Subject: Telescopic camera crane with remote head

Hello,

We rent camera equipment to film and television crews, and need a small telescopic camera crane with a remote head. It is for studios and dry locations. A grip moves the boom by hand, and the camera operator sits at our own control desk. We would take twelve a year.

The head must pan, tilt and roll a 30 kg camera at 140°/s or more. The camera is held by 3/8"-16 screws. We need at least 3.6 m of reach from the boom's pivot, and lens heights from 0.5 m to 4 m above the floor. The boom must run in and out during a shot at 1.4 m/s at the tip. The horizon has to stay level throughout, and one grip must be able to start, stop and hold the boom at any length.

With the head off and the boom run in, the crane has to roll through double doors 1.4 m wide and 2.1 m high, and fit a 3.2 m truck bay. Ready to shoot, without a camera, it may weigh 700 kg at most. For stairs it must come apart into loads of no more than 120 kg, for four people.

It runs from one 230 V, 16 A socket. If the power fails or someone hits a stop button, nothing may run away or drop. Crews take cameras off at awkward moments, so it mustn't tip over when that happens at full reach.

We know you as a machining and welding shop. At this number we don't expect moulds or casting patterns, and two fitters should be able to build each crane.

Regards,
Equipment manager

## Design

**A boom that changes length and must not change balance**

I start with the length. The truck bay gives 3.2 m and the camera must get 3.6 m beyond the pivot. With a 1.7 m tail for the counterweight, one moving section that fills the bay is about 2.8 m long. With 0.55 m of it left inside, and 0.25 m kept clear in front for the nose when it is run in, its tip gets only some 3.4 m out. Two moving sections do it: each runs 1,562 mm, and the tip goes from 1,016 to 4,140 mm ahead of the tilt axis. A third would add weight where it hurts most.

I estimate 30 kg of camera, 22 kg of head, 33 kg for the inner section with its nose and 31 kg for the middle one. Running out shifts the moment by (85 × 3.12 + 31 × 1.56) × 9.81, about 3.1 kN m. At a handrail 1.6 m behind the pivot that is 1.9 kN, so a fixed counterweight is out. The weight must travel.

If it travels as far as the middle section, it must weigh 2 × 85 + 31 = 201 kg. Twice the travel would halve it, but the tail would grow by about 1.5 m and miss the truck bay. I take the short travel: the carriage runs from 320 mm ahead of the tilt axis to 1,242 mm behind it. The same equation balances the parts along a sloping boom, so the motor sees only friction and acceleration.

The weights are laser-cut steel plates, 280 x 535 x 12.7 mm and 14.5 kg each, with fractions down to a sixteenth. About nine balance the empty head. Each kilogram of camera asks for two more kilograms, and the spares ride on the dolly. The rear side plates are steel and the electronics hang under the tail, because weight is useful there.

**Sections, rollers and ropes**

The sections nest, 198 x 259, 156 x 225 and 114 x 191 mm. Boxes welded from thin plate would warp, and rollers need straight runs. I choose 6061 extrusions with a hollow chord in each corner, then saw, mill and drill them; the outer and middle webs get triangular windows. Three extrusion dies are the one piece of special tooling, and the largest profile needs a press that takes a 326 mm circle.

The chords have strength to spare. Head and camera, 510 N, hang 3.44 m beyond the fixed section's front rollers. That is 1,750 N m, or 9.5 kN over the 185 mm between the middle section's chord centres, and about 10 MPa on two chords of 475 mm² each, and under 20 MPa with the sections' own weight, against a yield of 240 MPa. Roller play and local loads matter more. The tail rollers press on the roofs, 6 mm thick in the outer section and 3.5 mm in the middle one, 12 mm inside the chords; the bending there must be worked out before release. The outer mouth carries 510 × 3,988 / 550 = 3.7 kN from head and camera alone, and about 6 kN with the sections. Two 62 mm track rollers take it, on spring-steel tracks bonded and pinned to the aluminium. Eccentric cam followers at the tails take out the play.

For the drive, a long screw would whip at this speed, and a motor on each section would need power carried along. One grooved drum, 128 mm across, moves the middle section and the carriage with two ropes each. Two more ropes, reeved over the middle section, move the inner one by the same amount again. The two sheaves above the drum slide along their shaft, so that the carriage ropes leave their grooves square.

The servo gives 2.4 N m at 3,000 rpm, through a 10:1 planetary gear and a 20:56 belt. The drum turns at 107 rpm, which is 0.72 m/s at the middle section and 1.44 m/s at the tip. The force is 2.4 × 28 / 0.064 = 1,050 N, or 945 N after losses. Seen from the middle section the moving mass is 4 × 85 + 31 + 201 = 572 kg, so rated force reaches full speed in under half a second, before friction.

The motor's spring-applied brake gives 3.2 × 28 / 0.064 = 1,400 N. It stops the 148 J of the moving boom in 106 mm at the middle section, and twice that at the tip. It also holds the 510 N left over when the camera comes off at 60°. Sensors slow the drive 150 mm before the rubber buffers, which can't take full speed alone.

**A level horizon and a head that holds**

Parallel rods would have to telescope too, so I level the nose with a motor. A tachometer on the tilt axis leads it and an inclinometer corrects drift. A 12:1 gear and a worm on a 140-tooth bronze half wheel give 0.19 × 1,680 × 0.37 = about 118 N m at 25°/s. That carries head and camera with their centre of mass 230 mm off the pivot.

The three head axes share one drive: belt 14:32 and worm 1:72, together 164.6:1. The motor's 0.38 N m becomes 20 N m at a cautious 32 % efficiency, at 4,500 / 164.6 = 27 rpm, or 164°/s. That allows the camera to sit 68 mm off balance, with the head's own parts balanced. Direct drives would be quicker but need brakes; these worms hold by friction. Worm and motor slide as one, in to take up wear and out of mesh to balance the camera.

Housings are milled from 6061, which suits 36 a year without a pattern. The axles are 7075 with a 62 mm bore, through which the leads pass. Bearings, motors, belts and cam followers are bought.

**Standing, lifting and swinging**

The dolly is welded from 90 mm deep steel tube, with steered axles and jacks 1,120 mm apart in bosses on the axle ends. If a 30 kg camera comes off at full reach, the tail is heavy by 30 × 9.81 × 4.1 = 1.2 kN m. The crane's own weight resists with 635 × 9.81 × 0.39 = 2.4 kN m on its jacks.

A chromed tube rises 370 mm in the column on a Tr24 x 5 screw, cranked by hand. With about 500 kg on it the crank needs some 9 N m, and the screw holds by itself. The column's bore is brought to size after welding, since welding pulls it out of true. Pan runs on two taper roller bearings. Its two friction pads hold 2 × 0.4 × 3,400 × 0.076 = about 207 N m. Two levers clamp the tilt. At an estimated 7 kN each and a friction of 0.15 on both faces, they hold 2 × 2 × 0.15 × 7,000 × 0.11 = about 460 N m.

The fork and most side plates are laser-cut aluminium with machined seats. The belt cover is printed in PA12, so it needs no mould.

Signal and motor leads run in a sleeve along the boom's left side, and hang in loops when it is run in. The fitters build dolly, column and fork, then nest the sections, reeve the ropes and lower the boom into the fork. Nose, head, weights and rails follow. Balance is set run in, then at full reach. The belt and head covers come off for service.

**Against the brief**

- Reach: met, 4.10 m from tilt axis to nose pivot.
- Lens height: met. The roll axis reaches 4.62 m with the column up and the boom at 60°; with the column down, 0.5 m needs about 9° of down tilt run in, or 2° run out.
- Payload and head speed: 30 kg and 164°/s by calculation; to be tested with a real camera.
- Tip speed: 1.44 m/s at the motor's rated speed, only 3 % above the target; to be tested under load.
- Level horizon: missed in fast swings. A swing faster than 25°/s outruns the nose, and with the boom run in that is only 0.44 × 0.97 = 0.43 m/s at the nose pivot. The fastest swing by hand must be measured, and the nose's motor and gear chosen to keep up with it, perhaps at more weight on the tip.
- One grip: to be tested, also with the tilt brake's release in hand. With 30 kg aboard I estimate that the boom rights itself by 35 N m at the steepest tilt, about 21 N at the rear rail.
- Doors and truck: met, 1,235 mm over the jack feet for 1.4 m, 1.85 m high for 2.1 m, 2.84 m long for 3.2 m.
- Mass: met only as drawn, 635 kg of the 700 kg. The 65 kg left must also cover the tilt brake, the crew's fastenings and a faster nose, with two kilograms of counterweight for each one added at the tip, so the sum must be done again with them.
- Carried loads: missed. The stripped boom is about 138 kg, and gets under 120 kg only if it is taken apart further, for instance with the 51 kg of sliding sections drawn out. So collars, buffers, mouth sheaves and rope ends need fastenings that a crew can undo and reset on site, which leaves 138 − 51 = 87 kg but costs rigging time.
- Supply: rated currents add up to 33 A of the 48 V supply's 42 A, and the crane draws about 2.3 kW of the socket's 230 × 16 = 3.7 kW. All peaks together would ask 74 A, so the controller limits what the drives draw to 22 A for the telescope, 5 A for each head axis and 4 A for the nose, 41 A in all. Combined moves need testing.
- Power loss and stop buttons: either of two buttons cuts the 48 V of every drive and drops the telescope brake, as a power cut does. That brake is sufficient by calculation while the weights are on; the worms' hold under vibration is to be tested. The weights must not be stripped with the boom more than about 45° up: a loaded front could then pull harder than the brake holds. At full reach their loss would also drop the nose. So a sign on the carriage's rear edge says what crane crews do anyway: weights go on and off only with the boom run in, level and braked. The tilt levers are not brake enough for that. Run in, the weights hang ahead of the tilt axis, and taking off the 131 kg that balance the empty head leaves the tail heavy by 131 × 9.81 × 0.42 = 540 N m, or about 750 N m with the head off too, against the levers' 460 N m. So this also needs the spring-applied tilt brake described under tipping, whose 1.8 kN m holds it.
- Tipping: missed. At rest the jacks give a factor of about two, but the tilt levers can't hold the 1.2 kN m of a camera taken off at full reach. Unless the grip catches it, the tail swings down to its stop, the dolly or the floor, and that blow is not in the sum. The tilt therefore needs a spring-applied brake, held off only by the grip's hand and set to slip at 1.8 kN m, halfway between that load and the 2.4 kN m that tip the crane. It will add weight and must fit between the fork and the weights that run past it; the fork's bolts must be checked for its moment, and taking off 30 kg at full reach must be tried on it.
- Control desk: to be tested. A lead from the watchdog board ends in a plug for it, but the match with the customer's desk is still to be proved.
- Camera screws: met, through the camera plate's slot, 10 mm wide for 9.5 mm screws.
- Tooling: met, with no moulds or patterns. Two fitters: to be tested on the first crane.

I accept some limits. At 60° the tail hangs about 1.5 m below a tilt axis that stands 1.45 m high, so the column must be up and the tail clear of the dolly. The controller narrows the head's pan above 40° run in and 55° run out. The floor leads allow one turn of the boom. The roll axis stands 100 mm beside the pan axis, because the roll drive's tail lies between it and the tilt arm, so the lens swings round a little as it pans.

The model that follows has neither the tilt brake, nor the removable sections, nor a faster nose. All three hold up its release; the swing that the nose must follow can be measured before that, on a trial boom of the same inertia.

design.py (build123d, millimetres) builds the pieces and their assembly, and ends with product, the parts list, where each made piece names the folder of its shop programs. Part 1 of 6:

FILE: design.py
import functools
import math
from collections import namedtuple

from build123d import *


# ---- Pose
LIFTED, HEADING, ELEVATION, OUT = 100, -51, 16.5, 1550
HEAD_PAN, HEAD_TILT, HEAD_ROLL = 45, 0, -10

# ---- Ranges
LIFT, TILT_UP, TILT_DOWN, STROKE, STEER, HEAD_TURN = 370, 60, 42, 1562, 25, 540

# ---- Stock plate, by sixteenths of an inch, and sheet
P3, P4, P5, P6, P8, P10, P12, P16 = 4.76, 6.35, 7.94, 9.53, 12.7, 15.88, 19.05, 25.4
SHEET, THIN_SHEET = 3.04, 1.9
PLAY = 0.05  # between what it runs on and a roller or pad that bears the load or can be set
GAP = 0.3  # where nothing can be set: the tolerance of a cut or an extrusion
TIGHT = 0.03  # of a bearing that is pressed into its seat

# ---- Dolly
AXLE_X, KINGPIN_Y, AXLE_Z = 390, 275, 140
TYRE_D, TYRE_W, WHEEL_Y, HUB_W, AXLE_D = 280, 90, 103, 75, 35  # y from the kingpin
JACK_Y, JACK_BOSS_D, JACK_PIN_Y = 285, 52, 185
FRAME_Z, FRAME_H, DIAGONAL_W, CROSS_W, FRAME_WALL = 115, 90, 50, 60, 3
DIAGONAL_Y, DIAGONAL_ANGLE = 105, 20
FRAME_TOP, DIAGONAL_X, CROSS_L = FRAME_Z + FRAME_H, AXLE_X - CROSS_W / 2, 2 * KINGPIN_Y - CROSS_W
DIAGONAL_L = DIAGONAL_X / math.cos(math.radians(DIAGONAL_ANGLE))
BUSH_FLANGE, KINGPIN_D, BUSH_D = 1.5, 20, 23
UPRIGHT_Y, UPRIGHT_W, UPRIGHT_Z, UPRIGHT_H = 35, 76, FRAME_Z - BUSH_FLANGE, FRAME_H + 2 * BUSH_FLANGE + 0.2
KNUCKLE_SCREWS = [(x, UPRIGHT_Y + P12 / 2) for x in (-27, 27)]
STEER_ARM, TIE_W, TIE_Z, LOCK_Y = 75, 40, UPRIGHT_Z - P8 - 10, 110
SOCKET_D, SOCKET_Y, FRONT_SOCKET_X, RING_POST_X, BELLY = 38, 150, 340, -220, (560, 460)
DECK_EARTH, FORK_EARTH = (145, -110), (0, -200)
BOX_X, BOX_L, BOX_W, BOX_H, BOX_SHEET = 385, 290, 400, 225, 2.66
SPARE_LEAN, SPARE_Y, DIVIDER_H = 24, -50, 255

# ---- Column
FOOT_Z = FRAME_TOP + P8
TUBE_Z, TUBE_TOP, TUBE_D, TUBE_WALL = FOOT_Z + P8, 983, 127, 9.5
RING_D, RING_Z, LOCK_ANGLES, KEY_ANGLE = 170, (668, TUBE_TOP - P16 / 2), (215, 325), 90
COLUMN_STUDS = [(x, y) for x in (-40, 40) for y in (-92, 92)]
GUIDE_ANGLES, LOCK_PAD_D, LOCK_PAD_L = ((255, 285), (270,)), 20, 8.5  # lower ring, upper ring
RAM_D, RAM_BORE, RAM_Z, RAM_TOP, PLUG_H = 107.7, 98, 262, 1058, 30
LIFT_GEAR = (2, 46, 14)  # module, teeth, width
STUB_X, STUB_BLOCK_H, STUB_SCREWS = LIFT_GEAR[0] * LIFT_GEAR[1], 45, [(0, -25), (0, 25)]
GEAR_Z, GEAR_PIN_Z, SPINDLE_LEAD = 188, 7, 5
NUT_Z, NUT_H, NUT_PCD = RAM_Z - 10, 45, 50

# ---- Fork, from the tilt axis
PIVOT_Z = 1450
CAP_D, CAP_T = 180, 10
CAP_Z = RAM_TOP + CAP_T - PIVOT_Z
HUB_Z, BASE_Z, TOWER_Z, TOWER_D = CAP_Z + 1, -340, -235, 64
BASE_TOP, CHEEK_W, FOOT_H = BASE_Z + P12, 145, 59
LOWER_BEARING_Z, UPPER_BEARING_Z = -359, -255  # the outer rings' backs
HUB_SCREWS = [(x, y) for x in (-50, 50) for y in (-45, 45)]
PAN_PADS, PAD_D, PAD_L, LINING_T = [(0, -76), (0, 76)], 20, 35, 4
CHEEK_BOLTS, CHEEK_SCREW_Z, FOOT_SCREWS = [(-40, 36), (40, 36)], 48, (-60, -30, 0, 30, 60)
STUB_D, STUB_HUB_D, STUB_HUB_T, CUP_H = 36, 112, 8, 34
HUB_BOLTS = [(x, z) for x in (-20, 20) for z in (-20, 20)]
SECTOR_R, BRAKE_R, BRAKE_ANGLE, BRAKE_M = 138, 110, 40, 16
SECTOR_SCREWS, SECTOR_PINS, SECTOR_PIN_D = [(x, z) for x in (-35, 35) for z in (-35, 35)], [(-46, 0), (46, 0)], 12
BRAKE_WASHER_T, BRAKE_HUB_H, BRAKE_ROD_Z, BRAKE_ROD_L = 8, 40, 31, 105

# ---- Boom, from the tilt axis, retracted; x forward, y to the left
Section = namedtuple("Section", "rear front half bottom top wall roof cell_w cell_h")
OUTER = Section(-1640, 686, 99, -84, 175, 4, 6, 17, 46)  # walls
MIDDLE = Section(-1440, 780, 78, -63, 162, 3.5, 3.5, 17, 40)
INNER = Section(-1350, 1016, 57, -42, 149, 3, 3, 15, 36)
RECESS, LAND = 2, 16  # the webs lie back from the chords; each chord has a solid land for screws
CHEEK_Y = OUTER.half + P12 + THIN_SHEET + P5
CRADLE_SCREWS = ((-120, -40, 40, 120), (-190, -110, 110, 190))  # top row, bottom row
WINDOW_PITCH, WINDOW_L, WINDOW_R = 262, 215, 12
OUTER_WINDOWS, MIDDLE_WINDOWS = (330, -520, -850, -1112, -1374), [440 - k * WINDOW_PITCH for k in range(7)]
INNER_WINDOW, INNER_POCKETS, POCKET_DEPTH = 503, 7, 1
TRACK_L, TRACK_W, TRACK_T = 1900, 14, 2
TRACK_PINS, TRACK_PIN = (15, TRACK_L - 15), (4, 5)  # places along it; diameter and length
COLLAR_W, COLLAR_LIP, COLLAR_POCKET, COLLAR_PITCH = 90, 17, 7.4, 14
LOAD_ROLLER, TOP_ROLLER_D, TOP_ROLLER_GAP, SPACER_L = (20, 62, 15), 12, 2, 20.5
SIDE_ROLLER_D, SIDE_BLOCK_H, SIDE_BLOCK_SCREW = 16, 30, 24
TAIL_ROLLER_D, TAIL_ROLLER_X, STUD_SHANK, STUD_PITCH, SETTING_X = 26, 14, 11, 1.25, {OUTER: -1400, MIDDLE: 36}
STOP_L, STOP_W, STOP_Y, STOP_PIN_D, BUFFER_L, BUFFER_T, SLOW_DOWN = 226, 30, {MIDDLE: 4, INNER: 27}, 16, 50, 12, 150
SHEAVE_R, SHEAVE_W, SHEAVE_RIM, SHEAVE_SHIM, MOUTH_SHEAVE_Z, ROPE_D = 35, 10, 4, 2, 50, 4
SLIDING_HUB, SLIDING_SHAFT_D, SLIDING_SHAFT_L = 14, 20, 89
TAIL_SHEAVE_Y, TAIL_SHEAVE_Z, ANCHOR_X = -22, -36.5, 590
DRUM_X, DRUM_Z, DRUM_R, DRUM_Y, DRUM_L, DRUM_LEAD, SHAFT_D = -1568, 45, 64, -53, 145, 4.4, 25
MAIN_BELT = (8, 20, 56, 87, 20)  # pitch, teeth of both pulleys and of the belt, width
MOTOR_X, MOTOR_Z, MOTOR_PCD, BELT_Y, SHAFT_PASSAGE = -1520, -135, 70, -131, 33
IDLER_BORE, IDLER_D, IDLER_W, IDLER_Z = 17, 52, 22.2, 5
IDLER_SCREW, IDLER_THROW = (60, -43), 2.5  # from the motor, along and across the line to the drum
REAR_SCREWS, SENSOR_Y = (-1610, -1555, -1500, -1450), -48
REAR_BUTTON, REAR_BUTTON_WIRE = (40, -45), -1585  # y and z on the end plate; x of its lead's hole
ROPE_Z, ROPE_Y, TOP_SHEAVE_X, RETURN_X = 207, 35, -1597, 645
RAIL_X, RAIL_Y, RAIL_W, RAIL_T, RAIL_PITCH = -1415, 98, 28, 6, 230
CARRIAGE_X, CARRIAGE_L, BAR_Y, DECK_Z = 320, 300, 114, 215
BRIDGE_X, BRIDGE_W, BRIDGE_L = 100, 100, 630  # at the front of the carriage; a heavy camera takes it to the middle
WEIGHT_W, WEIGHT_H, WEIGHT_Y, WEIGHT_SLOT, WEIGHT_BOLT, WEIGHT_STEP = 280, 535, 190, 22, 82, 164
WEIGHT_T = {1: P8, 2: P4, 4: SHEET, 8: 1.52, 16: 0.76}  # a whole plate, a half, a quarter and so on
STACKS, SPARES = ((1, 1, 1, 1, 2, 16), (1, 1, 1, 1, 2)), (1, 1, 1, 1, 8, 4, 4, 1)  # on the carriage, left and right; in the box
RING_WEIGHT_D, RING_WEIGHT_T, POST_D, POST_Z, POST_L = 150, 45, 34, 165, 105
HANDRAIL_D, HANDRAIL_WALL, HANDRAIL_Y, HANDRAIL_Z, BEND_R = 33.7, 2, 410, -72, 75
HANDRAIL_FRONT, HANDRAIL_REAR, HANDRAIL_KINK, HANDRAIL_TAPER, KNOB_Y = 675, -1662, -1280, 15, 205
CAGE_X, CAGE_Z, SADDLE_H = -1150, 380, 24
TRIM_X, TRIM_L, TRIM_R = ((330, 30), (540, 330)), 50, 45  # left rail, right rail
CASE_FRONT, CASE_REAR, CASE_H, CASE_TABS = -620, -1405, 166, (-700, -1360)
JUNCTION_X, JUNCTION_L = 450, 200
BOARD_L, BOARD_W, BOARD_T, BOARD_Z = 100, 70, 1.6, 8

# ---- Nose, from its pivot
NOSE_X, NOSE_Z = 972, -128
NOSE_WORM = (2, 140, 32, P12)  # module, wheel's teeth, worm's pitch diameter, wheel's width
NOSE_SCREWS, NOSE_Y = (-82, 20), INNER.half - INNER.cell_w - GAP / 2
NOSE_MOTOR_X, NOSE_MOTOR_PCD, NOSE_SHAFT_D = -72, 42, 20
TIP_X = INNER.front - NOSE_X
LEVEL_Z, POST_H, BRACKET_X, BELLOWS_R, BELLOWS_W, PLEATS, PLEAT_DEPTH = -26, 50, 66, 176, 106, 13, 16
MITCHELL_Z = LEVEL_Z - P6 - POST_H - P8
LEVEL_POSTS = [(x, y) for x in (-85, 85) for y in (-40, 40)]
NOSE_BOX, NOSE_BOX_X, NOSE_BOX_Z, NOSE_BOX_WALL = (140, 170, 47), 966, 22, 6
COOLER, COOLER_Y, LOAD_SIGN, LOAD_SIGN_AT = (100, 100, 20), 75, (96, 60, 0.91), (940, 56)

# ---- Head
PAN_Z, TILT_Z, RISER_X, RISER_Y = -140, -680, 170, 45
UPPER_TUBE_D, LOWER_TUBE_D, RISER_WALL, CLAMP_Z, CLAMP_H, SOCKET_DEPTH = 36, 30, 2.5, -360, 40, 40
RISER_PLAY, RISER_SLIT, RISER_SLOT = 0.06, (4, 55), (65, 223)  # width and length of the slit; ends of the slot
ROLL_X, ROLL_Y = -100, -170
DRIVE_R, DRIVE_TAIL, DRIVE_T, DRIVE_WALL, COVER_T, FLOOR_T, ROOM_X = 70, 192, 62, 7, 4, 13, 138
AXLE_BORE, AXLE_OUT, AXLE_PCD, WHEEL_SEAT, WHEEL_PCD = 62, 4, 71, 84, 93
HEAD_BEARING, HEAD_WORM, HEAD_BELT = (80, 100, 10), (1.5, 72, 18, 14), (3, 14, 32, 54, 9)
MESH_IN, MESH_OUT, LEAD_CLIP = 0.5, 3.5, (100, -20)  # how far a worm slides either way
MID_Z, WORM_PLATE_Y, HEAD_MOTOR_PCD, HEAD_BELT_Y, PLUG_X = -30, 30, 28, 52, 45
HEAD_STUD_PCD = 104
SLIDE_W, SLIDE_TOP, SLIDE_BOTTOM, SLIDE_SLOT_X, PLATFORM_W, PLATFORM_L = 156, 200, -100, 54, 160, 260
TONGUE_W, TONGUE_L, TONGUE_H = 26, 100, 4

ALU, BENT_ALU = "aluminium 6061-T6", "aluminium 5052-H32"
STEEL, S355, C45, CRMO = "mild steel S235", "structural steel S355", "steel C45", "alloy steel 42CrMo4"
GREY, BLACK, BLUE_GREY, PALE, ZINC = "#34383a paint", "black anodised", "#454b5e paint", "#c9c7c0 paint", "zinc steel"
BLACK_PAINT = "#17181a paint"
PITCH = {3: 0.5, 4: 0.7, 5: 0.8, 6: 1, 8: 1.25, 10: 1.5, 12: 1.75, 16: 2, 20: 2.5, 24: 3}
CLEARANCE = {3: 3.4, 4: 4.5, 5: 5.5, 6: 6.6, 8: 9, 10: 11, 12: 13.5, 16: 17.5}
X, Y, Z = Vector(1, 0, 0), Vector(0, 1, 0), Vector(0, 0, 1)
HERE, FLIP, SIDES = [Location()], Rot(180, 0, 0), (1, -1)


# ======== Sketches, places and holes


def polar(r, degrees):
    return r * math.cos(math.radians(degrees)), r * math.sin(math.radians(degrees))


def circle_of(count, d, start=0):
    return [polar(d / 2, start + 360 * k / count) for k in range(count)]


def grid(xs, ys):
    return [(x, y) for x in xs for y in ys]


def outline(points):
    """A face through corners (x, y); a third number rounds the corner, a negative one chamfers it."""
    if sum(a[0] * b[1] - b[0] * a[1] for a, b in zip(points, points[1:] + points[:1])) < 0:
        points = points[::-1]
    corners, edges = [], []
    for a, b, c in zip(points[-1:] + points[:-1], points, points[1:] + points[:1]):
        p, r = Vector(b[:2]), b[2] if len(b) > 2 else 0
        u, v = (Vector(a[:2]) - p).normalized(), (Vector(c[:2]) - p).normalized()
        half = math.radians(u.get_angle(v)) / 2
        cut = r / math.tan(half) if r > 0 else -r
        corners.append((p + u * cut, p + (u + v).normalized() * (r / math.sin(half) - r) if r > 0 else None, p + v * cut))
    for (start, middle, end), following in zip(corners, corners[1:] + corners[:1]):
        if (end - start).length > 1e-6:
            edges.append(Edge.make_line(start, end) if middle is None else Edge.make_three_point_arc(start, middle, end))
        if (following[0] - end).length > 1e-6:
            edges.append(Edge.make_line(end, following[0]))
    return Face(Wire(edges))


def rect(x0, x1, y0, y1, r=0):
    return outline([(x0, y0, r), (x1, y0, r), (x1, y1, r), (x0, y1, r)])


def panel(length, width, r=0):
    return rect(-length / 2, length / 2, -width / 2, width / 2, r)


def disc(d, x=0, y=0):
    return Pos(x, y) * Face(Wire.make_circle(d / 2))


def hexagon(across):
    return outline(circle_of(6, across / math.cos(math.pi / 6)))


def both_halves(points):
    """The corners of an outline that is symmetric about x = 0, from those of its right half."""
    return points + [(-p[0], *p[1:]) for p in points[::-1]]


def rise(faces, z0, z1, mode=Mode.ADD, place=Location()):
    """Extrudes sketches from z0 to z1 of a place."""
    faces = faces if isinstance(faces, list) else [faces]
    extrude([place * Pos(0, 0, z0) * face for face in faces], z1 - z0, dir=Plane(place).z_dir, mode=mode)


def cut(faces, z0, z1, place=Location()):
    rise(faces, z0, z1, Mode.SUBTRACT, place)


def turned(points):
    """Revolves a half section (radius, z) about z."""
    _sections.append(outline(points))
    revolve(Plane.XZ * _sections[-1], Axis.Z)


def sleeve(bore, d, z0, z1, edge=0):
    inner = -edge if bore else 0
    turned([(bore / 2, z0, inner), (d / 2, z0, -edge), (d / 2, z1, -edge), (bore / 2, z1, inner)])


def at(x, y, z, out=Z, along=None):
    """A place whose z points along out; on upright faces its y points up."""
    return Location(Plane((x, y, z), x_dir=along or (X if abs(out.Z) > 0.999 else Z.cross(out)), z_dir=out))


def top(points, z=0):
    return [Pos(x, y, z) for x, y in points]


def under(points, z=0):
    return [at(x, y, z, -Z) for x, y in points]


def flank(points, y, way=None):
    """Places (x, z) on a face across y, looking away from the middle."""
    return [at(x, y, z, Y * (way or math.copysign(1, y))) for x, z in points]


def flanks(points, y):
    return flank(points, y) + flank(points, -y)


def end(points, x, way):
    """Places (y, z) on a face across x."""
    return [at(x, y, z, X * way) for y, z in points]


def radial(r, angles, z):
    return [at(*polar(r, a), z, Vector(polar(1, a))) for a in angles]


def raised(places, by):
    return [p * Pos(0, 0, by) for p in places]


def within(frames, places):
    return [f * p for f in frames for p in places]


Drilled = namedtuple("Drilled", "place kind d depth blind mouth pitch")
PIECES, HOLES, SECTIONS, _holes, _sections = {}, {}, {}, [], []


def _bore(places, section, *words):
    if not places:
        return
    tool = Solid.revolve(Plane.XZ * outline(section), 360, Axis.Z)
    add([p * tool for p in places], mode=Mode.SUBTRACT)
    _holes.extend(Drilled(p, *words) for p in places)


def drill(places, d, depth, blind=False):
    _bore(places, [(0, 0), (d / 2, 0), (d / 2, -depth), (0, -depth - 0.3 * d * blind)], "drill", d, depth, blind, 0, 0)


def clear(places, m, depth):
    drill(places, CLEARANCE[m], depth)


def sink(places, m, depth, sunk=0):
    """A clearance hole, countersunk for an ISO 10642 head."""
    r, mouth = CLEARANCE[m] / 2, 1.12 * m + sunk
    _bore(places, [(0, 0), (mouth, 0), (r, r - mouth), (r, -depth), (0, -depth)], "drill", 2 * r, depth, False, 2 * mouth, 0)


def tap(places, m, depth, blind=True, pitch=None):
    pitch = pitch or PITCH[m]
    core, floor = (m - pitch) / 2, -depth - 3 * pitch
    foot = [(core, -depth), (core, floor), (0, floor - 0.6 * core)] if blind else [(0, -depth)]
    _bore(places, [(0, 0), (m / 2, 0), (m / 2, -depth), *foot], "tap", m, depth, blind, 0, pitch)


def ream(places, d, depth):
    _bore(places, [(0, 0), (d / 2 + 0.4, 0), (d / 2, -0.4), (d / 2, -depth), (0, -depth)], "ream", d, depth, False, d + 0.8, 0)


def seat(places, d, depth, blind=True):
    """A bored seat with a flat floor and a lead-in."""
    _bore(places, [(0, 0), (d / 2 + 0.5, 0), (d / 2, -0.5), (d / 2, -depth), (0, -depth)], "seat", d, depth, blind, d + 1, 0)


def bearing_seat(places, number, depth=None):
    seat(places, BEARINGS[number][1] - TIGHT, depth or BEARINGS[number][2])


def stud_hole(places, depth, blind=True):
    """For a 26 mm cam follower: reamed for its plain shank."""
    ream(places, 10, STUD_SHANK)
    tap(raised(places, -STUD_SHANK), 10, depth - STUD_SHANK, blind, STUD_PITCH)


def thread(male, m, start, stop, pitch=None):
    start, stop = [(0, 0, p) if isinstance(p, (int, float)) else tuple(p) for p in (start, stop)]
    return {"male": male, "d": m, "pitch": pitch or PITCH[m], "from": start, "to": stop}


def tapped(places, m, depth, pitch=None):
    return [thread(False, m, p.position, (p * Pos(0, 0, -depth)).position, pitch) for p in places]


def listed(shape, name, **entry):
    shape.label, PIECES[name] = name, entry
    return shape


def piece(**entry):
    """Lists what a make_ function builds under its name, and keeps its holes and turned sections for the programs."""

    def enrol(build):
        folder = build.__name__.removeprefix("make_")
        name = folder.replace("_", " ").capitalize()

        @functools.cache
        @functools.wraps(build)
        def make():
            _holes.clear()
            _sections.clear()
            shape = build()
            HOLES[name], SECTIONS[name] = list(_holes), list(_sections)
            if "bought" in entry:
                return listed(shape, name, **entry)
            threads = entry.get("threads", []) + [t for h in _holes if h.kind == "tap" for t in tapped([h.place], h.d, h.depth, h.pitch)]
            return listed(shape, name, **{**entry, "folder": folder, "threads": threads})

        return make

    return enrol


def made(material, finish, **more):
    return piece(material=material, finish=finish, **more)


def bought(what, material, finish, grams, **more):
    return piece(bought=what, material=material, finish=finish, grams=grams, **more)


# ======== Teeth


def helix_angle(worm):
    return math.asin(worm[0] / worm[2])


def wheel_radius(worm):
    return worm[0] * worm[1] / math.cos(helix_angle(worm)) / 2


def worm_centres(worm):
    return wheel_radius(worm) + worm[2] / 2


def worm_lead(worm):
    return math.pi * worm[0] / math.cos(helix_angle(worm))


LIFT_BACKLASH, NOSE_BACKLASH, HEAD_BACKLASH = 0.15, 0.08, 0.04  # a worm keeps its full thread


def tooth_gaps(module, teeth, z0, z1, backlash, helix=0, numbers=None):
    """Cuts involute gaps, the first centred on x at half the width."""
    pitch_r = module * teeth / math.cos(helix) / 2
    pressure = math.atan(math.tan(math.radians(20)) / math.cos(helix))
    base_r = pitch_r * math.cos(pressure)

    def flank_point(r, side):
        lean = math.acos(min(base_r / r, 1))
        half = math.pi / teeth / 2 + backlash / pitch_r / 2 + math.tan(lean) - lean - math.tan(pressure) + pressure
        return Vector(polar(r, side * math.degrees(half)))

    radii = (pitch_r - 1.25 * module, pitch_r, pitch_r + 1.2 * module)
    left, right = ([flank_point(r, side) for r in radii] for side in SIDES)
    gap = Wire([Edge.make_three_point_arc(*right), Edge.make_line(right[2], left[2]), Edge.make_three_point_arc(*left[::-1]), Edge.make_line(left[0], right[0])])
    twist = math.degrees(((z1 - z0) / 2 + 0.5) * math.tan(helix) / pitch_r)
    tool = Solid.make_loft([Pos(0, 0, z) * Rot(0, 0, a) * gap for z, a in ((z0 - 0.5, -twist), (z1 + 0.5, twist))], True)
    add([Rot(0, 0, 360 * k / teeth) * tool for k in numbers or range(teeth)], mode=Mode.SUBTRACT)


Groove = namedtuple("Groove", "root crest width angle lead left")  # radii, width at the root, angle between the flanks


def worm_groove(worm):
    width = worm_lead(worm) / 2 - 2.5 * worm[0] * math.tan(math.radians(20))
    return Groove(worm[2] / 2 - 1.25 * worm[0], worm[2] / 2 + worm[0], width, 40, worm_lead(worm), False)


def worm_crest(worm, half):
    """Corners (radius, z) of the thread's blank, chamfered past the root so that it ends without a feather edge."""
    g = worm_groove(worm)
    return [(g.crest, s * half, g.root - g.crest - 0.5) for s in (-1, 1)]


def helical_groove(g, turns):
    """Cuts the numbered turns of a groove that crosses +x at z = 0."""
    rim = g.crest + 0.1
    mouth = g.width / 2 + (rim - g.root) * math.tan(math.radians(g.angle / 2))
    section = Plane.XZ * outline([(g.root, -g.width / 2), (rim, -mouth), (rim, mouth), (g.root, g.width / 2)])
    turn = Solid.sweep(section, Wire([Edge.make_helix(g.lead, g.lead, g.root, lefthand=g.left)]), is_frenet=True)
    for k in turns:
        add(Pos(0, 0, k * g.lead) * turn, mode=Mode.SUBTRACT, clean=False)


def belt_radii(belt):
    return [n * belt[0] / 2 / math.pi for n in belt[1:3]]


def belt_centres(belt):
    (r1, r2), centres = belt_radii(belt), belt[0] * belt[3] / 4
    for _ in range(20):
        a = math.asin((r2 - r1) / centres)
        centres = (belt[0] * belt[3] - r1 * (math.pi - 2 * a) - r2 * (math.pi + 2 * a)) / 2 / math.cos(a)
    return centres


def pulleys(belt, centres):
    return list(zip((Vector(), X * centres), belt_radii(belt)))


BELT_BACK = 0.22  # pitches outside the pitch line
MAIN_CENTRES, IDLER = math.hypot(DRUM_X - MOTOR_X, DRUM_Z - MOTOR_Z), (IDLER_SCREW[0] - IDLER_THROW, IDLER_SCREW[1])
BELT_WHEELS = {  # centre and pitch radius, clockwise; a roller on the belt's back has a negative one
    HEAD_BELT: pulleys(HEAD_BELT, belt_centres(HEAD_BELT)),
    MAIN_BELT: pulleys(MAIN_BELT, MAIN_CENTRES) + [(Vector(IDLER), -IDLER_D / 2 - PLAY - BELT_BACK * MAIN_BELT[0])],
}
Lap = namedtuple("Lap", "heading run centre r wrap")


@functools.cache
def belt_laps(belt):
    """Each straight run of the pitch line, with the wheel that it comes to and the length that lies on this."""
    wheels, runs = BELT_WHEELS[belt], []
    for (start, r0), (centre, r) in zip(wheels, wheels[1:] + wheels[:1]):
        way = centre - start
        lean = math.asin((r - r0) / way.length)
        runs.append((math.atan2(way.Y, way.X) + lean, way.length * math.cos(lean), centre, r))
    return [Lap(heading, run, centre, r, (heading - following[0]) * r % (2 * math.pi * abs(r))) for (heading, run, centre, r), following in zip(runs, runs[1:] + runs[:1])]


def lap_point(lap, s, h):
    """The point s past where the run meets its wheel, and h outside the pitch line."""
    heading = math.degrees(lap.heading - max(s, 0) / lap.r)
    return lap.centre + Vector(polar(lap.r + h, heading + 90)) + Vector(polar(min(s, 0), heading))


def belt_point(belt, s, h):
    """The point s along the belt, clockwise from where it leaves the small pulley, and h outside its pitch line."""
    laps = belt_laps(belt)
    s = s / (belt[0] * belt[3]) % 1 * sum(lap.run + lap.wrap for lap in laps)
    for lap in laps:
        if s <= lap.run + lap.wrap:
            return tuple(lap_point(lap, s - lap.run, h))[:2]
        s -= lap.run + lap.wrap


def belt_back(belt):
    edges = []
    for lap in belt_laps(belt):
        start, *arc = [lap_point(lap, s, BELT_BACK * belt[0]) for s in (-lap.run, 0, lap.wrap / 2, lap.wrap)]
        edges += [Edge.make_line(start, arc[0]), Edge.make_three_point_arc(*arc)]
    return Face(Wire(edges))


def round_both(r1, r2, centres):
    """The outline round two circles, the second on +x."""
    a = math.degrees(math.asin((r2 - r1) / centres))
    p, q = Vector(polar(r1, 90 + a)), Vector(polar(r2, 90 + a)) + X * centres
    p2, q2 = Vector(p.X, -p.Y), Vector(q.X, -q.Y)
    return Face(Wire([Edge.make_line(p2, q2), Edge.make_three_point_arc(q2, (centres + r2, 0), q), Edge.make_line(q, p), Edge.make_three_point_arc(p, (-r1, 0), p2)]))


def timing_belt(belt):
    pitch = belt[0]
    tooth = ((-0.25, -0.1), (-0.13, -0.42), (0.13, -0.42), (0.25, -0.1))
    with BuildPart() as part:
        rise(belt_back(belt), -belt[4] / 2, belt[4] / 2)
        cut(outline([belt_point(belt, (k + u) * pitch, h * pitch) for k in range(belt[3]) for u, h in tooth]), -belt[4], belt[4])
    return part.part


def timing_pulley(belt, which, bore, hub):
    """A flanged pulley whose grooves take the belt's teeth; its middle is z = 0, its hub points to -z."""
    pitch, half, (centre, r) = belt[0], belt[4] / 2 + 0.5, BELT_WHEELS[belt][which]
    teeth = [Vector(belt_point(belt, k * pitch, 0)) - centre for k in range(belt[3])]
    first = max(teeth, key=lambda p: p.X) if which else min(teeth, key=lambda p: p.X)
    phase, step = math.degrees(math.atan2(first.Y, first.X)), 360 / belt[1 + which]
    groove = ((-0.36, -0.125), (-0.2, -0.5), (0.2, -0.5), (0.36, -0.125))
    with BuildPart() as part:
        rise(outline([polar(r + h * pitch, phase + (k + u) * step) for k in range(belt[1 + which]) for u, h in groove]), -half, half)
        rise(disc(2 * r + 0.8 * pitch), half, half + 1)
        rise(disc(2 * r + 0.8 * pitch), -half - 1, -half)
        if hub:
            rise(disc(bore + 9), -half - 1 - hub, -half - 1)
        cut(disc(bore), -50, 50)
    return part.part


# ======== Standard parts

SOCKET = {3: 2.5, 4: 3, 5: 4, 6: 5, 8: 6, 10: 8, 12: 10}
SMALL_SOCKET = {3: 2, 4: 2.5, 5: 3, 6: 4, 8: 5, 10: 6, 12: 8}
ACROSS = {5: 8, 6: 10, 8: 13, 10: 16, 12: 18, 16: 24, 20: 30}
NUT_HEIGHT = {5: 4.7, 6: 5.2, 8: 6.8, 10: 8.4, 12: 10.8, 16: 14.8}


def shank(m, length):
    return [(0, -length), (m / 2, -length, -min(0.12 * m, 0.6))]


@functools.cache
def cap(m, length):
    with BuildPart() as part:
        head = {3: 5.5, 4: 7, 5: 8.5, 6: 10, 8: 13, 10: 16}[m] / 2
        turned([*shank(m, length), (m / 2, 0), (head, 0), (head, m, -0.08 * m), (0, m)])
        cut(hexagon(SOCKET[m]), 0.45 * m, m)
    return listed(part.part, f"Cap screw M{m}x{length}", bought=f"ISO4762 M{m}x{length}")


@functools.cache
def csk(m, length):
    with BuildPart() as part:
        turned([*shank(m, length), (m / 2, -0.62 * m), (1.12 * m, 0), (0, 0)])
        cut(hexagon(SMALL_SOCKET[m]), -0.44 * m, 0)
    return listed(part.part, f"Countersunk screw M{m}x{length}", bought=f"ISO10642 M{m}x{length}")


@functools.cache
def button(m, length):
    with BuildPart() as part:
        head = (0.95 if m < 6 else 0.875) * m
        turned([*shank(m, length), (m / 2, 0), (head, 0), (head, 0.1 * m), (0.75 * head, 0.37 * m), (0.4 * m, 0.55 * m), (0, 0.55 * m)])
        cut(hexagon(SMALL_SOCKET[m]), 0.22 * m, m)
    return listed(part.part, f"Button screw M{m}x{length}", bought=f"ISO7380 M{m}x{length}")


@functools.cache
def bolt(m, length):
    with BuildPart() as part:
        turned([*shank(m, length), (m / 2, 0), (0, 0)])
        rise(hexagon(ACROSS[m]), 0, 0.625 * m)
    return listed(part.part, f"Hexagon bolt M{m}x{length}", bought=f"ISO4017 M{m}x{length}")


@functools.cache
def set_screw(m, length):
    with BuildPart() as part:
        turned([*shank(m, length), (m / 2, 0), (0, 0)])
        cut(hexagon(m / 2), -0.45 * m, 0)
    return listed(part.part, f"Set screw M{m}x{length}", bought=f"ISO4026 M{m}x{length}")


@functools.cache
def stud(m, length):
    with BuildPart() as part:
        sleeve(0, m, -length, 0, 0.6)
    return listed(part.part, f"Stud M{m}x{length}", bought=f"ROD M{m}x{length}")


@functools.cache
def nut(m, thin=False):
    with BuildPart() as part:
        rise(hexagon(ACROSS[m]), 0, m / 2 if thin else NUT_HEIGHT[m])
        cut(disc(m), 0, m)
    return listed(part.part, f"Thin nut M{m}" if thin else f"Nut M{m}", bought=f"ISO4035 M{m}" if thin else f"ISO4032 M{m}")


@functools.cache
def lock_nut(m):
    with BuildPart() as part:
        rise(hexagon(ACROSS[m]), 0, NUT_HEIGHT[m])
        rise(disc(0.9 * ACROSS[m]), 0, NUT_HEIGHT[m] + 0.3 * m)
        cut(disc(m), 0, 2 * m)
    return listed(part.part, f"Lock nut M{m}", bought=f"ISO7040 M{m}")


@functools.cache
def tipped_screw(m, length, tip):
    with BuildPart() as part:
        turned([(0, -length), (0.3 * m, -length, -0.04 * m), (0.3 * m, 0.2 * m - length), (m / 2, 0.2 * m - length, -0.05 * m), (m / 2, 0), (0, 0)])
        cut(hexagon(m / 2), -0.4 * m, 0)
    return listed(part.part, f"Tipped screw M{m}x{length}", bought=f"set screw M{m}x{length} with {tip} tip", material="alloy steel", finish="blackened steel", threads=[thread(True, m, 0, 0.2 * m - length)])


@functools.cache
def washer(bore, d, t, name="Shim ring"):
    with BuildPart() as part:
        sleeve(bore, d, 0, t)
    return listed(part.part, f"{name} {bore}x{d}x{t}", bought=f"{name.lower()} {bore} x {d} x {t}", material="steel", finish=ZINC)


@functools.cache
def spring_pin(d, length):
    with BuildPart() as part:
        sleeve(0.6 * d, d, -length / 2, length / 2, 0.4)
    return listed(part.part, f"Spring pin {d}x{length}", bought=f"spring pin ISO 8752 {d} x {length}", material="spring steel", finish="blackened steel")


BEARINGS = {"16006": (30, 55, 9), "6001": (12, 28, 8), "6003": (17, 35, 10), "6005": (25, 47, 12), "61816": HEAD_BEARING, "F608": (8, 22, 7)}


@functools.cache
def bearing(number, ring=""):
    """A sealed ball bearing on z = 0, whole or its inner or outer ring; a flange lies at the top."""
    bore, d, width = BEARINGS[number]
    split = bore + 0.32 * (d - bore)
    with BuildPart() as part:
        sleeve(split + 0.6 if ring == "outer" else bore, split if ring == "inner" else d, 0, width, 0.3)
        if number == "F608" and ring != "inner":
            sleeve(d - 2, d + 3, width - 1.5, width)
    special = {"61816": "thin section bearing 80 x 100 x 10, radial, sealed", "F608": "flanged ball bearing F608-2RS, 8 x 22 x 7", "16006": "ball bearing 16006, 30 x 55 x 9, sealed, 7.3 kN static"}
    entry = {"bought": special[number], "material": "bearing steel 100Cr6", "finish": "ground steel", "grams": round(part.part.volume * 0.0055)} if number in special else {"bought": f"BEARING {number}"}
    return listed(part.part, f"Bearing {number} {ring} ring" if ring else f"Bearing {number}", **entry)


@functools.cache
def taper_bearing(number, ring):
    """The outer ring's back lies on z = 0, the inner ring's at the full width."""
    bore, d, width, cup = {"32008": (40, 68, 19, 14.5), "32005": (25, 47, 15, 11.5)}[number]
    race = d / 2 - 0.3 * width
    with BuildPart() as part:
        if ring == "outer":
            turned([(race, 0), (d / 2, 0, -0.6), (d / 2, cup), (race + cup / 4, cup)])
        else:
            turned([(bore / 2, 0.5), (race + 0.08, 0.5), (race + cup / 4 - 0.04, cup), (race, width), (bore / 2, width, -0.6)])
    return listed(part.part, f"Taper bearing {number} {ring} ring", bought=f"taper roller bearing {number}, {bore} x {d} x {width}", material="bearing steel 100Cr6", finish="ground steel")


@functools.cache
def cam_follower(d, kind=""):
    """Sizes of the CF10-1 and the CF6."""
    m, pitch, width, length, plain = {26: (10, STUD_PITCH, 12, 23, STUD_SHANK), 16: (6, 1, 11, 14, 0)}[d]
    with BuildPart() as part:
        turned([*shank(m, length), (m / 2, 0), (0.36 * d, 0), (0.36 * d, 1), (d / 2, 1, -0.5), (d / 2, 1 + width, -0.5), (0, 1 + width)])
        cut(hexagon(SMALL_SOCKET[m]), width - 4, width + 1)
    more = {"": "", "eccentric": ", roller 0.3 off centre", "tyred": ", polyurethane tyre"}[kind]
    what = f"cam follower {d} x {width}, sealed needle bearing, stud {length} long, M{m} x {pitch}{more}"
    return listed(part.part, f"{kind} cam follower {d}".strip().capitalize(), bought=what, material="bearing steel 100Cr6", finish="ground steel", threads=[thread(True, m, -plain, -length, pitch)])


@functools.cache
def star_knob(d, m, length):
    with BuildPart() as part:
        rise(outline([(*polar(d * (0.36 if k % 2 else 0.58), 180 * k / 7), 0.1 * d) for k in range(14)]), 0.34 * d, 0.64 * d)
        turned([*shank(m, length), (m / 2, 0), (0.19 * d, 0), (0.19 * d, 0.25 * d), (0.3 * d, 0.34 * d), (0.3 * d, 0.68 * d, 0.03 * d), (0, 0.68 * d)])
    return listed(part.part, f"Star knob M{m}x{length}", bought=f"star knob {d}, M{m}x{length} steel stud, DIN 6336", material="steel and PA6-GF30", finish="black plastic", grams=d + length // 3, threads=[thread(True, m, 0, -length)])


@functools.cache
def bow_handle(centres):
    with BuildPart() as part:
        half = centres / 2
        rise(outline(both_halves([(half + 10, 0), (half + 10, 42, 3)])), -10, 10, place=at(0, 0, 0, -Y))
        cut(outline([(10 - half, -1), (half - 10, -1), (half - 10, 28, 10), (10 - half, 28, 10)]), -10, 10, at(0, 0, 0, -Y))
        cut([disc(11, x) for x in (-half, half)], 9, 42)
        _holes.clear()
        clear(top(grid((-half, half), [0]), 9), 6, 9)
    HOLES[f"Bow handle {centres}"] = list(_holes)
    return listed(part.part, f"Bow handle {centres}", bought=f"bow handle, aluminium, {centres} mm centres, for M6 screws from the front", material="aluminium 6063", finish="aluminium")


@bought("flanged composite bush 20 x 23 x 11.5", "steel, bronze and PTFE", "bronze", 11)
def make_flanged_bush():
    with BuildPart() as part:
        turned([(KINGPIN_D / 2, -10), (BUSH_D / 2, -10, -0.4), (BUSH_D / 2, 0), (15, 0), (15, BUSH_FLANGE), (KINGPIN_D / 2, BUSH_FLANGE, -0.4)])
    return part.part


# ======== Dolly


def diagonal_y(x):
    return DIAGONAL_Y + abs(x) * math.tan(math.radians(DIAGONAL_ANGLE))


def frame_tube(width, length):
    rise(panel(width, FRAME_H, 5), -length / 2, length / 2, place=at(0, 0, 0, X))
    cut(panel(width - 2 * FRAME_WALL, FRAME_H - 2 * FRAME_WALL, 5 - FRAME_WALL), -length / 2, length / 2, at(0, 0, 0, X))


@made(STEEL, GREY)
def make_diagonal_tube():
    with BuildPart() as part:
        frame_tube(DIAGONAL_W, DIAGONAL_L + DIAGONAL_W)
        rise(panel(DIAGONAL_X, 400), -FRAME_H, FRAME_H, Mode.INTERSECT, Rot(0, 0, -DIAGONAL_ANGLE))
        drill(flank([(0, 0)], -DIAGONAL_W / 2), 5, FRAME_WALL)  # vent
    return part.part


@made(STEEL, GREY)
def make_cross_tube():
    with BuildPart() as part:
        frame_tube(CROSS_W, CROSS_L)
        drill(flank([(0, 0)], CROSS_W / 2), 5, FRAME_WALL)  # vent
    return part.part


@made(STEEL, GREY)
def make_kingpin_block():
    r = CROSS_W / 2
    with BuildPart() as part:
        rise(outline([(-r, -r), (r, -r), (r, r, r), (-r, r, r)]), 0, FRAME_H)
        ream([Pos(0, 0, FRAME_H)], BUSH_D, FRAME_H)
    return part.part


@made(STEEL, GREY)
def make_deck():
    with BuildPart() as part:
        rise(rect(-135, 165, -135, 135, 6), 0, P8)
        cut(rect(-54, STUB_X + 54, -54, 54, 54), 0, P8)  # room for the lift gears
        tap(top(COLUMN_STUDS, P8), 12, P8, False)
        tap(top([DECK_EARTH], P8), 4, P8, False)
    return part.part


@made(STEEL, GREY)
def make_belly_plate():
    with BuildPart() as part:
        rise(panel(*BELLY, 10), -P3, 0)
    return part.part


@made(STEEL, GREY)
def make_tray():
    with BuildPart() as part:
        half = [(165, diagonal_y(165), 4), (330, diagonal_y(330), 4), (AXLE_X + 10, diagonal_y(330), 4)]
        rise(outline(half + [(x, -y, r) for x, y, r in half[::-1]]), 0, SHEET)
    return part.part


@made(STEEL, GREY)
def make_push_bar_socket():
    with BuildPart() as part:
        sleeve(SOCKET_D - 2 * FRAME_WALL, SOCKET_D, 0, FRAME_H)
    return part.part


@made(STEEL, GREY)
def make_dolly_post():
    with BuildPart() as part:
        turned([(0, 0), (10, 0), (10, 7), (POST_D / 2, 7, -0.5), (POST_D / 2, 115, -3), (0, 115)])  # the neck takes the weld
    return part.part


@made(STEEL, GREY)
def make_steering_lug():
    """Carries the lock pin, which is screwed down through the tie bar"""
    with BuildPart() as part:
        rise(outline([(-20, -20, 2), (STEER_ARM + 20, -20, 20), (STEER_ARM + 20, 20, 20), (-20, 20, 2)]), -P8, 0)
        tap([Pos(STEER_ARM, 0)], 10, P8, False)
    return part.part


@made(STEEL, GREY)
def make_steering_stop():
    """The tie bar swings in against it at full lock, either way"""
    with BuildPart() as part:
        rise(rect(14, STEER_ARM * math.cos(math.radians(STEER)) - TIE_W / 2, -25, 25, 2), 0, P12)
    return part.part


@made(S355, GREY)
def make_upright():
    with BuildPart() as part:
        rise(rect(-UPRIGHT_W / 2, UPRIGHT_W / 2, 0, UPRIGHT_H), 0, P12)
        cut(disc(AXLE_D + 0.2, 0, AXLE_Z - UPRIGHT_Z), 0, P12)
        for y, way in ((0, -1), (UPRIGHT_H, 1)):
            tap(flank([(x, P12 / 2) for x, _ in KNUCKLE_SCREWS], y, way), 10, 20)
    return part.part


HUB_IN, HUB_OUT = WHEEL_Y - HUB_W / 2 - 0.5, WHEEL_Y + HUB_W / 2 + 0.5


@made(S355, ZINC)
def make_stub_axle():
    r, face = AXLE_D / 2, UPRIGHT_Y + P12
    with BuildPart() as part:
        turned([(0, UPRIGHT_Y + 3), (r, UPRIGHT_Y + 3, -1), (r, face), (r + 5, face), (r + 5, HUB_IN, -0.5), (r - 0.025, HUB_IN), (r - 0.025, JACK_PIN_Y + 25, -1), (0, JACK_PIN_Y + 25)])
        drill(flank([(0, JACK_PIN_Y)], r), 8, AXLE_D)
    return part.part


@made(S355, BLACK_PAINT)
def make_top_arm():
    with BuildPart() as part:
        rise(outline(both_halves([(24, -24, 20), (UPRIGHT_W / 2, 30, 10), (UPRIGHT_W / 2, UPRIGHT_Y + P12, 3)])), 0, P8)
        ream([Pos(0, 0, P8)], KINGPIN_D, P8)
        sink(top(KNUCKLE_SCREWS, P8), 10, P8)
    return part.part


@made(S355, BLACK_PAINT)
def make_steering_arm():
    w, back = UPRIGHT_W / 2, UPRIGHT_Y + P12
    with BuildPart() as part:
        rise(outline([(-w, back, 3), (-w, 30, 10), (-24, -24, 20), (STEER_ARM + 17, -16, 14), (STEER_ARM + 17, 16, 14), (w, 26, 8), (w, back, 3)]), 0, P8)
        ream([Pos(0, 0, P8)], KINGPIN_D, P8)
        clear(top(KNUCKLE_SCREWS, P8), 10, P8)
        tap([Pos(STEER_ARM, 0, P8)], 10, P8, False)
    return part.part


KINGPIN_L = UPRIGHT_H + 2 * P8


@made(C45, ZINC, threads=[thread(True, 16, -KINGPIN_L - 20, 1 - KINGPIN_L)])
def make_kingpin():
    r, foot = KINGPIN_D / 2 - 0.025, 5 - KINGPIN_L
    with BuildPart() as part:
        turned([(0, foot - 25), (8, foot - 25, -1.3), (8, foot - 4), (6.6, foot - 4), (6.6, foot), (r, foot, -0.5), (r, 0), (16, 0), (16, 5, -0.5), (0, 5)])
        tap([Pos(0, 0, 5)], 12, 24)
    return part.part


@bought("eye bolt DIN580 M12, 340 kg, steel C15E, zinc-plated", "forged steel C15E", ZINC, 163, threads=[thread(True, 12, 0, -20.5)])
def make_eye_bolt():
    with BuildPart() as part:
        turned([*shank(12, 20.5), (6, 0), (15, 0), (15, 4), (9, 10), (0, 10)])
        with Locations(at(0, 0, 27, -Y)):
            Torus(21, 6)
    return part.part


@made(STEEL, BLACK_PAINT)
def make_tie_bar():
    w, reach = TIE_W / 2, KINGPIN_Y + TIE_W / 2
    with BuildPart() as part:
        rise(outline([(-w, -reach, w), (w, -reach, w), (w, -45, 15), (90, -25, 20), (90, 25, 20), (w, 45, 15), (w, reach, w), (-w, reach, w)]), 0, P6)
        drill([Pos(65, 0, P6)], 20, P6)  # takes the tow bar
        clear([Pos(0, LOCK_Y, P6)], 10, P6)
        ream(top(grid([0], (-KINGPIN_Y, KINGPIN_Y)), P6), 12, P6)
    return part.part


@bought("shoulder screw 12 x 10, thread M10x12", "alloy steel", "blackened steel", 30, threads=[thread(True, 10, -10, -22)])
def make_tie_pin():
    with BuildPart() as part:
        turned([*shank(10, 22), (5, -10), (5.98, -10), (5.98, 0), (9, 0), (9, 9, -0.6), (0, 9)])
        cut(hexagon(6), 4, 9)
    return part.part


WHEEL = "pneumatic wheel 280 x 90, 8 ply, ball bearings, bore 35, 250 kg"


@bought(WHEEL, "rubber", "black rubber", 1700)
def make_tyre():
    r, w = TYRE_D / 2, TYRE_W / 2
    with BuildPart() as part:
        turned([(56, -31), (66, -31), (98, -w - 2, 45), (r, 5 - w, 20), (r, w - 5, 20), (98, w + 2, 45), (66, 31), (56, 31)])
        blocks = [Rot(0, 0, 7.5 * k) * rect(r - 15, r + 1, -2.2, 2.2) for k in range(48)]
        cut(blocks, w - 17, w)
        cut(blocks, -w, 17 - w)
    return part.part


@bought(WHEEL, "steel", "#c4c6c8 paint", 1500)
def make_rim():
    with BuildPart() as part:
        half = [(AXLE_D / 2, HUB_W / 2), (29, HUB_W / 2, -1), (29, 12), (51, 12, 4), (53, 35, 3), (64, 35, 1.5), (64, 31), (56, 31)]
        turned(half + [(p[0], -p[1], *p[2:]) for p in half[::-1]])
        rise([Pos(p) * hexagon(13) for p in circle_of(4, 80, 45)], -17, 17)
    return part.part


@made(C45, ZINC)
def make_jack_boss():
    r, bore = JACK_BOSS_D / 2, AXLE_D / 2
    with BuildPart() as part:
        turned([(bore, HUB_OUT, -0.7), (r, HUB_OUT, -1), (r, JACK_Y + 28, -2), (0, JACK_Y + 28), (0, JACK_PIN_Y + 27), (bore, JACK_PIN_Y + 27)])
        drill(flank([(0, JACK_PIN_Y)], r), 8, JACK_BOSS_D)
        tap(flank([(0, JACK_Y)], r), 24, JACK_BOSS_D, False)
    return part.part


JACK, JACK_THREAD, JACK_FOOT_H = "levelling foot M24 x 300, foot 115, 20 kN", 290, 18


@bought(JACK, "zinc steel", ZINC, 950, threads=[thread(True, 24, 20, JACK_THREAD)])
def make_jack_screw():
    with BuildPart() as part:
        turned([(0, 8), (9, 8), (9, 20), (12, 20, -1), (12, JACK_THREAD, -1), (0, JACK_THREAD)])
        rise(hexagon(17), JACK_THREAD, JACK_THREAD + 15)
    return part.part


@bought(JACK, "cast steel", BLACK_PAINT, 850)
def make_jack_foot():
    with BuildPart() as part:
        turned([(0, 0), (57.5, 0, 1), (57.5, 8, 3), (20, JACK_FOOT_H), (9, JACK_FOOT_H), (9, 8), (0, 8)])
    return part.part


def channel(side, half, t):
    """Sheet bent to a U along x, with its floor on z = 0; side is the outline of its walls."""
    rise(outline([(-half - t, 0, 2 * t), (half + t, 0, 2 * t), (half + t, 500), (half, 500), (half, t, t), (-half, t, t), (-half, 500), (-half - t, 500)]), -900, 900, place=at(0, 0, 0, X))
    rise(side, -500, 500, Mode.INTERSECT, at(0, 0, 0, -Y))


BOX_HANDLE, BOX_HANDLE_Z = 340, BOX_H - 22


@made(STEEL, GREY)
def make_box_shell():
    with BuildPart() as part:
        channel(rect(-BOX_L / 2, BOX_L / 2, 0, BOX_H), BOX_W / 2 - BOX_SHEET, BOX_SHEET)
    return part.part


@made(STEEL, GREY)
def make_box_end():
    with BuildPart() as part:
        rise(rect(-BOX_W / 2, BOX_W / 2, 0, BOX_H, 2 * BOX_SHEET), 0, BOX_SHEET)
        clear(top(grid((-BOX_HANDLE / 2, BOX_HANDLE / 2), [BOX_HANDLE_Z]), BOX_SHEET), 6, BOX_SHEET)
    return part.part


@made(STEEL, GREY)
def make_box_divider():
    with BuildPart() as part:
        rise(rect(-BOX_L / 2, BOX_L / 2, 0, DIVIDER_H), 0, BOX_SHEET)
    return part.part


# ======== Column


@made(STEEL, GREY)
def make_column_foot():
    with BuildPart() as part:
        rise(rect(-110, 125, -110, 110, 8), 0, P8)
        clear(top(COLUMN_STUDS, P8), 12, P8)
        ream(under([(0, 0), (STUB_X, 0)]), BUSH_D, P8)
        tap(within([Pos(STUB_X, 0)], top(STUB_SCREWS, P8)), 6, P8, False)
    return part.part


@made(STEEL, GREY)
def make_column_tube():
    """Its bore is brought to size after foot, gussets and rings are welded on."""
    with BuildPart() as part:
        sleeve(TUBE_D - 2 * TUBE_WALL, TUBE_D, 0, TUBE_TOP - TUBE_Z)
        clear(radial(TUBE_D / 2, [KEY_ANGLE], RING_Z[0] - TUBE_Z), 12, TUBE_WALL + 1)
        for z, guides in zip(RING_Z, GUIDE_ANGLES):
            drill(radial(TUBE_D / 2, LOCK_ANGLES, z - TUBE_Z), LOCK_PAD_D, TUBE_WALL + 2)
            clear(radial(TUBE_D / 2, guides, z - TUBE_Z), 6, TUBE_WALL + 1)
    return part.part


@made("brass C360", "brass")
def make_lock_pad():
    """Lies in the tube's wall, between a locking bolt and the chromed ram"""
    with BuildPart() as part:
        sleeve(0, LOCK_PAD_D - 0.2, 0, LOCK_PAD_L, 0.5)
    return part.part


@made(STEEL, GREY)
def make_gusset():
    with BuildPart() as part:
        rise(outline([(0, 10), (10, 0), (52, 0), (52, 150, 40), (20, 300, 6), (0, 300)]), 0, P5)
    return part.part


def locking_ring(angles, guides):
    with BuildPart() as part:
        sleeve(TUBE_D + 0.2, RING_D, 0, P16)
        tap(radial(RING_D / 2, angles, P16 / 2), 12, (RING_D - TUBE_D) / 2 + 1, False)
        tap(radial(RING_D / 2, guides, P16 / 2), 6, (RING_D - TUBE_D) / 2 + 1, False)
    return part.part


@made(STEEL, GREY)
def make_lower_locking_ring():
    return locking_ring((*LOCK_ANGLES, KEY_ANGLE), GUIDE_ANGLES[0])


@made(STEEL, GREY)
def make_upper_locking_ring():
    return locking_ring(LOCK_ANGLES, GUIDE_ANGLES[1])


@made(STEEL, GREY)
def make_strap_ring():
    with BuildPart() as part:
        rise(outline([(0, -20, 4), (38, -20, 20), (38, 20, 20), (0, 20, 4)]), 0, P5)
        cut(disc(23, 18.5), 0, P5)
    return part.part

@bought("set screw ISO 4028 M12x35, dog point", "alloy steel", "blackened steel", 25, threads=[thread(True, 12, 0, -29)])
def make_key_screw():
    with BuildPart() as part:
        turned([(0, -35), (4.25, -35, -0.4), (4.25, -29), (6, -29, -0.6), (6, 0), (0, 0)])
        cut(hexagon(6), -5, 0)
    return part.part


RAM_SCREW_ANGLES, RAM_SUNK = (0, 60, 120, 180, 240, 300), 0.5


@made(S355, "chrome")
def make_inner_column():
    length, key = RAM_TOP - RAM_Z, RING_Z[0] - RAM_Z
    with BuildPart() as part:
        sleeve(RAM_BORE, RAM_D, 0, length)
        cut(rect(-4.3, 4.3, key - LIFT - 5.3, key + 5.3, 4.3), RAM_BORE / 2 - 2, RAM_D, radial(0, [KEY_ANGLE], 0)[0])
        for z in (PLUG_H / 2, length - PLUG_H / 2):
            sink(radial(RAM_D / 2, RAM_SCREW_ANGLES, z), 6, 6, RAM_SUNK)
    return part.part


@made(STEEL, ZINC)
def make_column_plug():
    with BuildPart() as part:
        sleeve(38.2, RAM_BORE - 0.1, 0, PLUG_H, 0.7)
        tap(under(circle_of(3, NUT_PCD, 30)), 6, 13)
        tap(radial(RAM_BORE / 2 - 0.05, RAM_SCREW_ANGLES, PLUG_H / 2), 6, 13)
    return part.part


SPINDLE = "lead screw Tr24 x 5 with machined ends and bronze flange nut"
SPINDLE_TOP, JOURNAL_R = NUT_Z + NUT_H + LIFT, KINGPIN_D / 2 - 0.025


@bought(SPINDLE, "steel C45", "steel", 1450, threads=tapped([Pos(0, 0, SPINDLE_TOP)], 10, 24))
def make_spindle():
    with BuildPart() as part:
        turned([(0, GEAR_Z), (JOURNAL_R, GEAR_Z, -0.7), (JOURNAL_R, TUBE_Z + 14), (16, TUBE_Z + 14), (16, NUT_Z), (12, NUT_Z), (12, SPINDLE_TOP), (0, SPINDLE_TOP)])
        tap([Pos(0, 0, SPINDLE_TOP)], 10, 24)
        drill(flank([(0, GEAR_Z + GEAR_PIN_Z)], -10), 6, 20)
    return part.part


@bought(SPINDLE, "bronze", "bronze", 430)
def make_spindle_nut():
    with BuildPart() as part:
        turned([(12.05, 0), (31, 0), (31, 10), (19, 10), (19, NUT_H, -1), (12.05, NUT_H)])
        clear(under(circle_of(3, NUT_PCD, 30)), 6, 10)
    return part.part


@made(STEEL, ZINC)
def make_buffer_plate():
    with BuildPart() as part:
        rise(disc(46), 0, P8)
        clear([Pos(0, 0, P8)], 10, P8)
    return part.part


@functools.cache
def thrust_washer(ring):
    with BuildPart() as part:
        sleeve(22, 40, 0, 4.2, 0.3) if ring == "housing" else sleeve(20, 39.5, 4.2, 14, 0.3)
    return listed(part.part, f"Thrust bearing {ring} washer", bought="thrust ball bearing with retaining shroud, 20 x 40 x 14", material="bearing steel 100Cr6", finish="ground steel")


GEAR_HUB = 14


def lift_gear_blank():
    module, teeth, width = LIFT_GEAR
    r = module * (teeth + 2) / 2
    turned([(10, 0, -0.5), (18, 0, -0.5), (18, GEAR_HUB), (r, GEAR_HUB, -0.5), (r, GEAR_HUB + width, -0.5), (10, GEAR_HUB + width, -0.5)])


@made(C45, "blackened steel")
def make_lift_gear():
    with BuildPart() as part:
        lift_gear_blank()
        tooth_gaps(*LIFT_GEAR[:2], GEAR_HUB, GEAR_HUB + LIFT_GEAR[2], LIFT_BACKLASH)
        drill(flank([(0, GEAR_PIN_Z)], -18), 6, 36)
    return part.part


@made(ALU, BLACK)
def make_stub_block():
    with BuildPart() as part:
        rise(panel(44, 70, 4), 0, STUB_BLOCK_H)
        ream([Pos(0, 0, STUB_BLOCK_H)], BUSH_D, STUB_BLOCK_H)
        clear(top(STUB_SCREWS, STUB_BLOCK_H), 6, STUB_BLOCK_H)
    return part.part


STUB_L = TUBE_Z + STUB_BLOCK_H + BUSH_FLANGE - GEAR_Z


@made(C45, "blackened steel")
def make_drive_stub():
    with BuildPart() as part:
        turned([(0, 0), (JOURNAL_R, 0, -0.7), (JOURNAL_R, STUB_L), (14.5, STUB_L), (14.5, STUB_L + 5), (0, STUB_L + 5)])
        rise(hexagon(24), STUB_L + 5, STUB_L + 25)  # for a 24 mm ratchet
        drill(flank([(0, GEAR_PIN_Z)], -10), 6, 20)
    return part.part
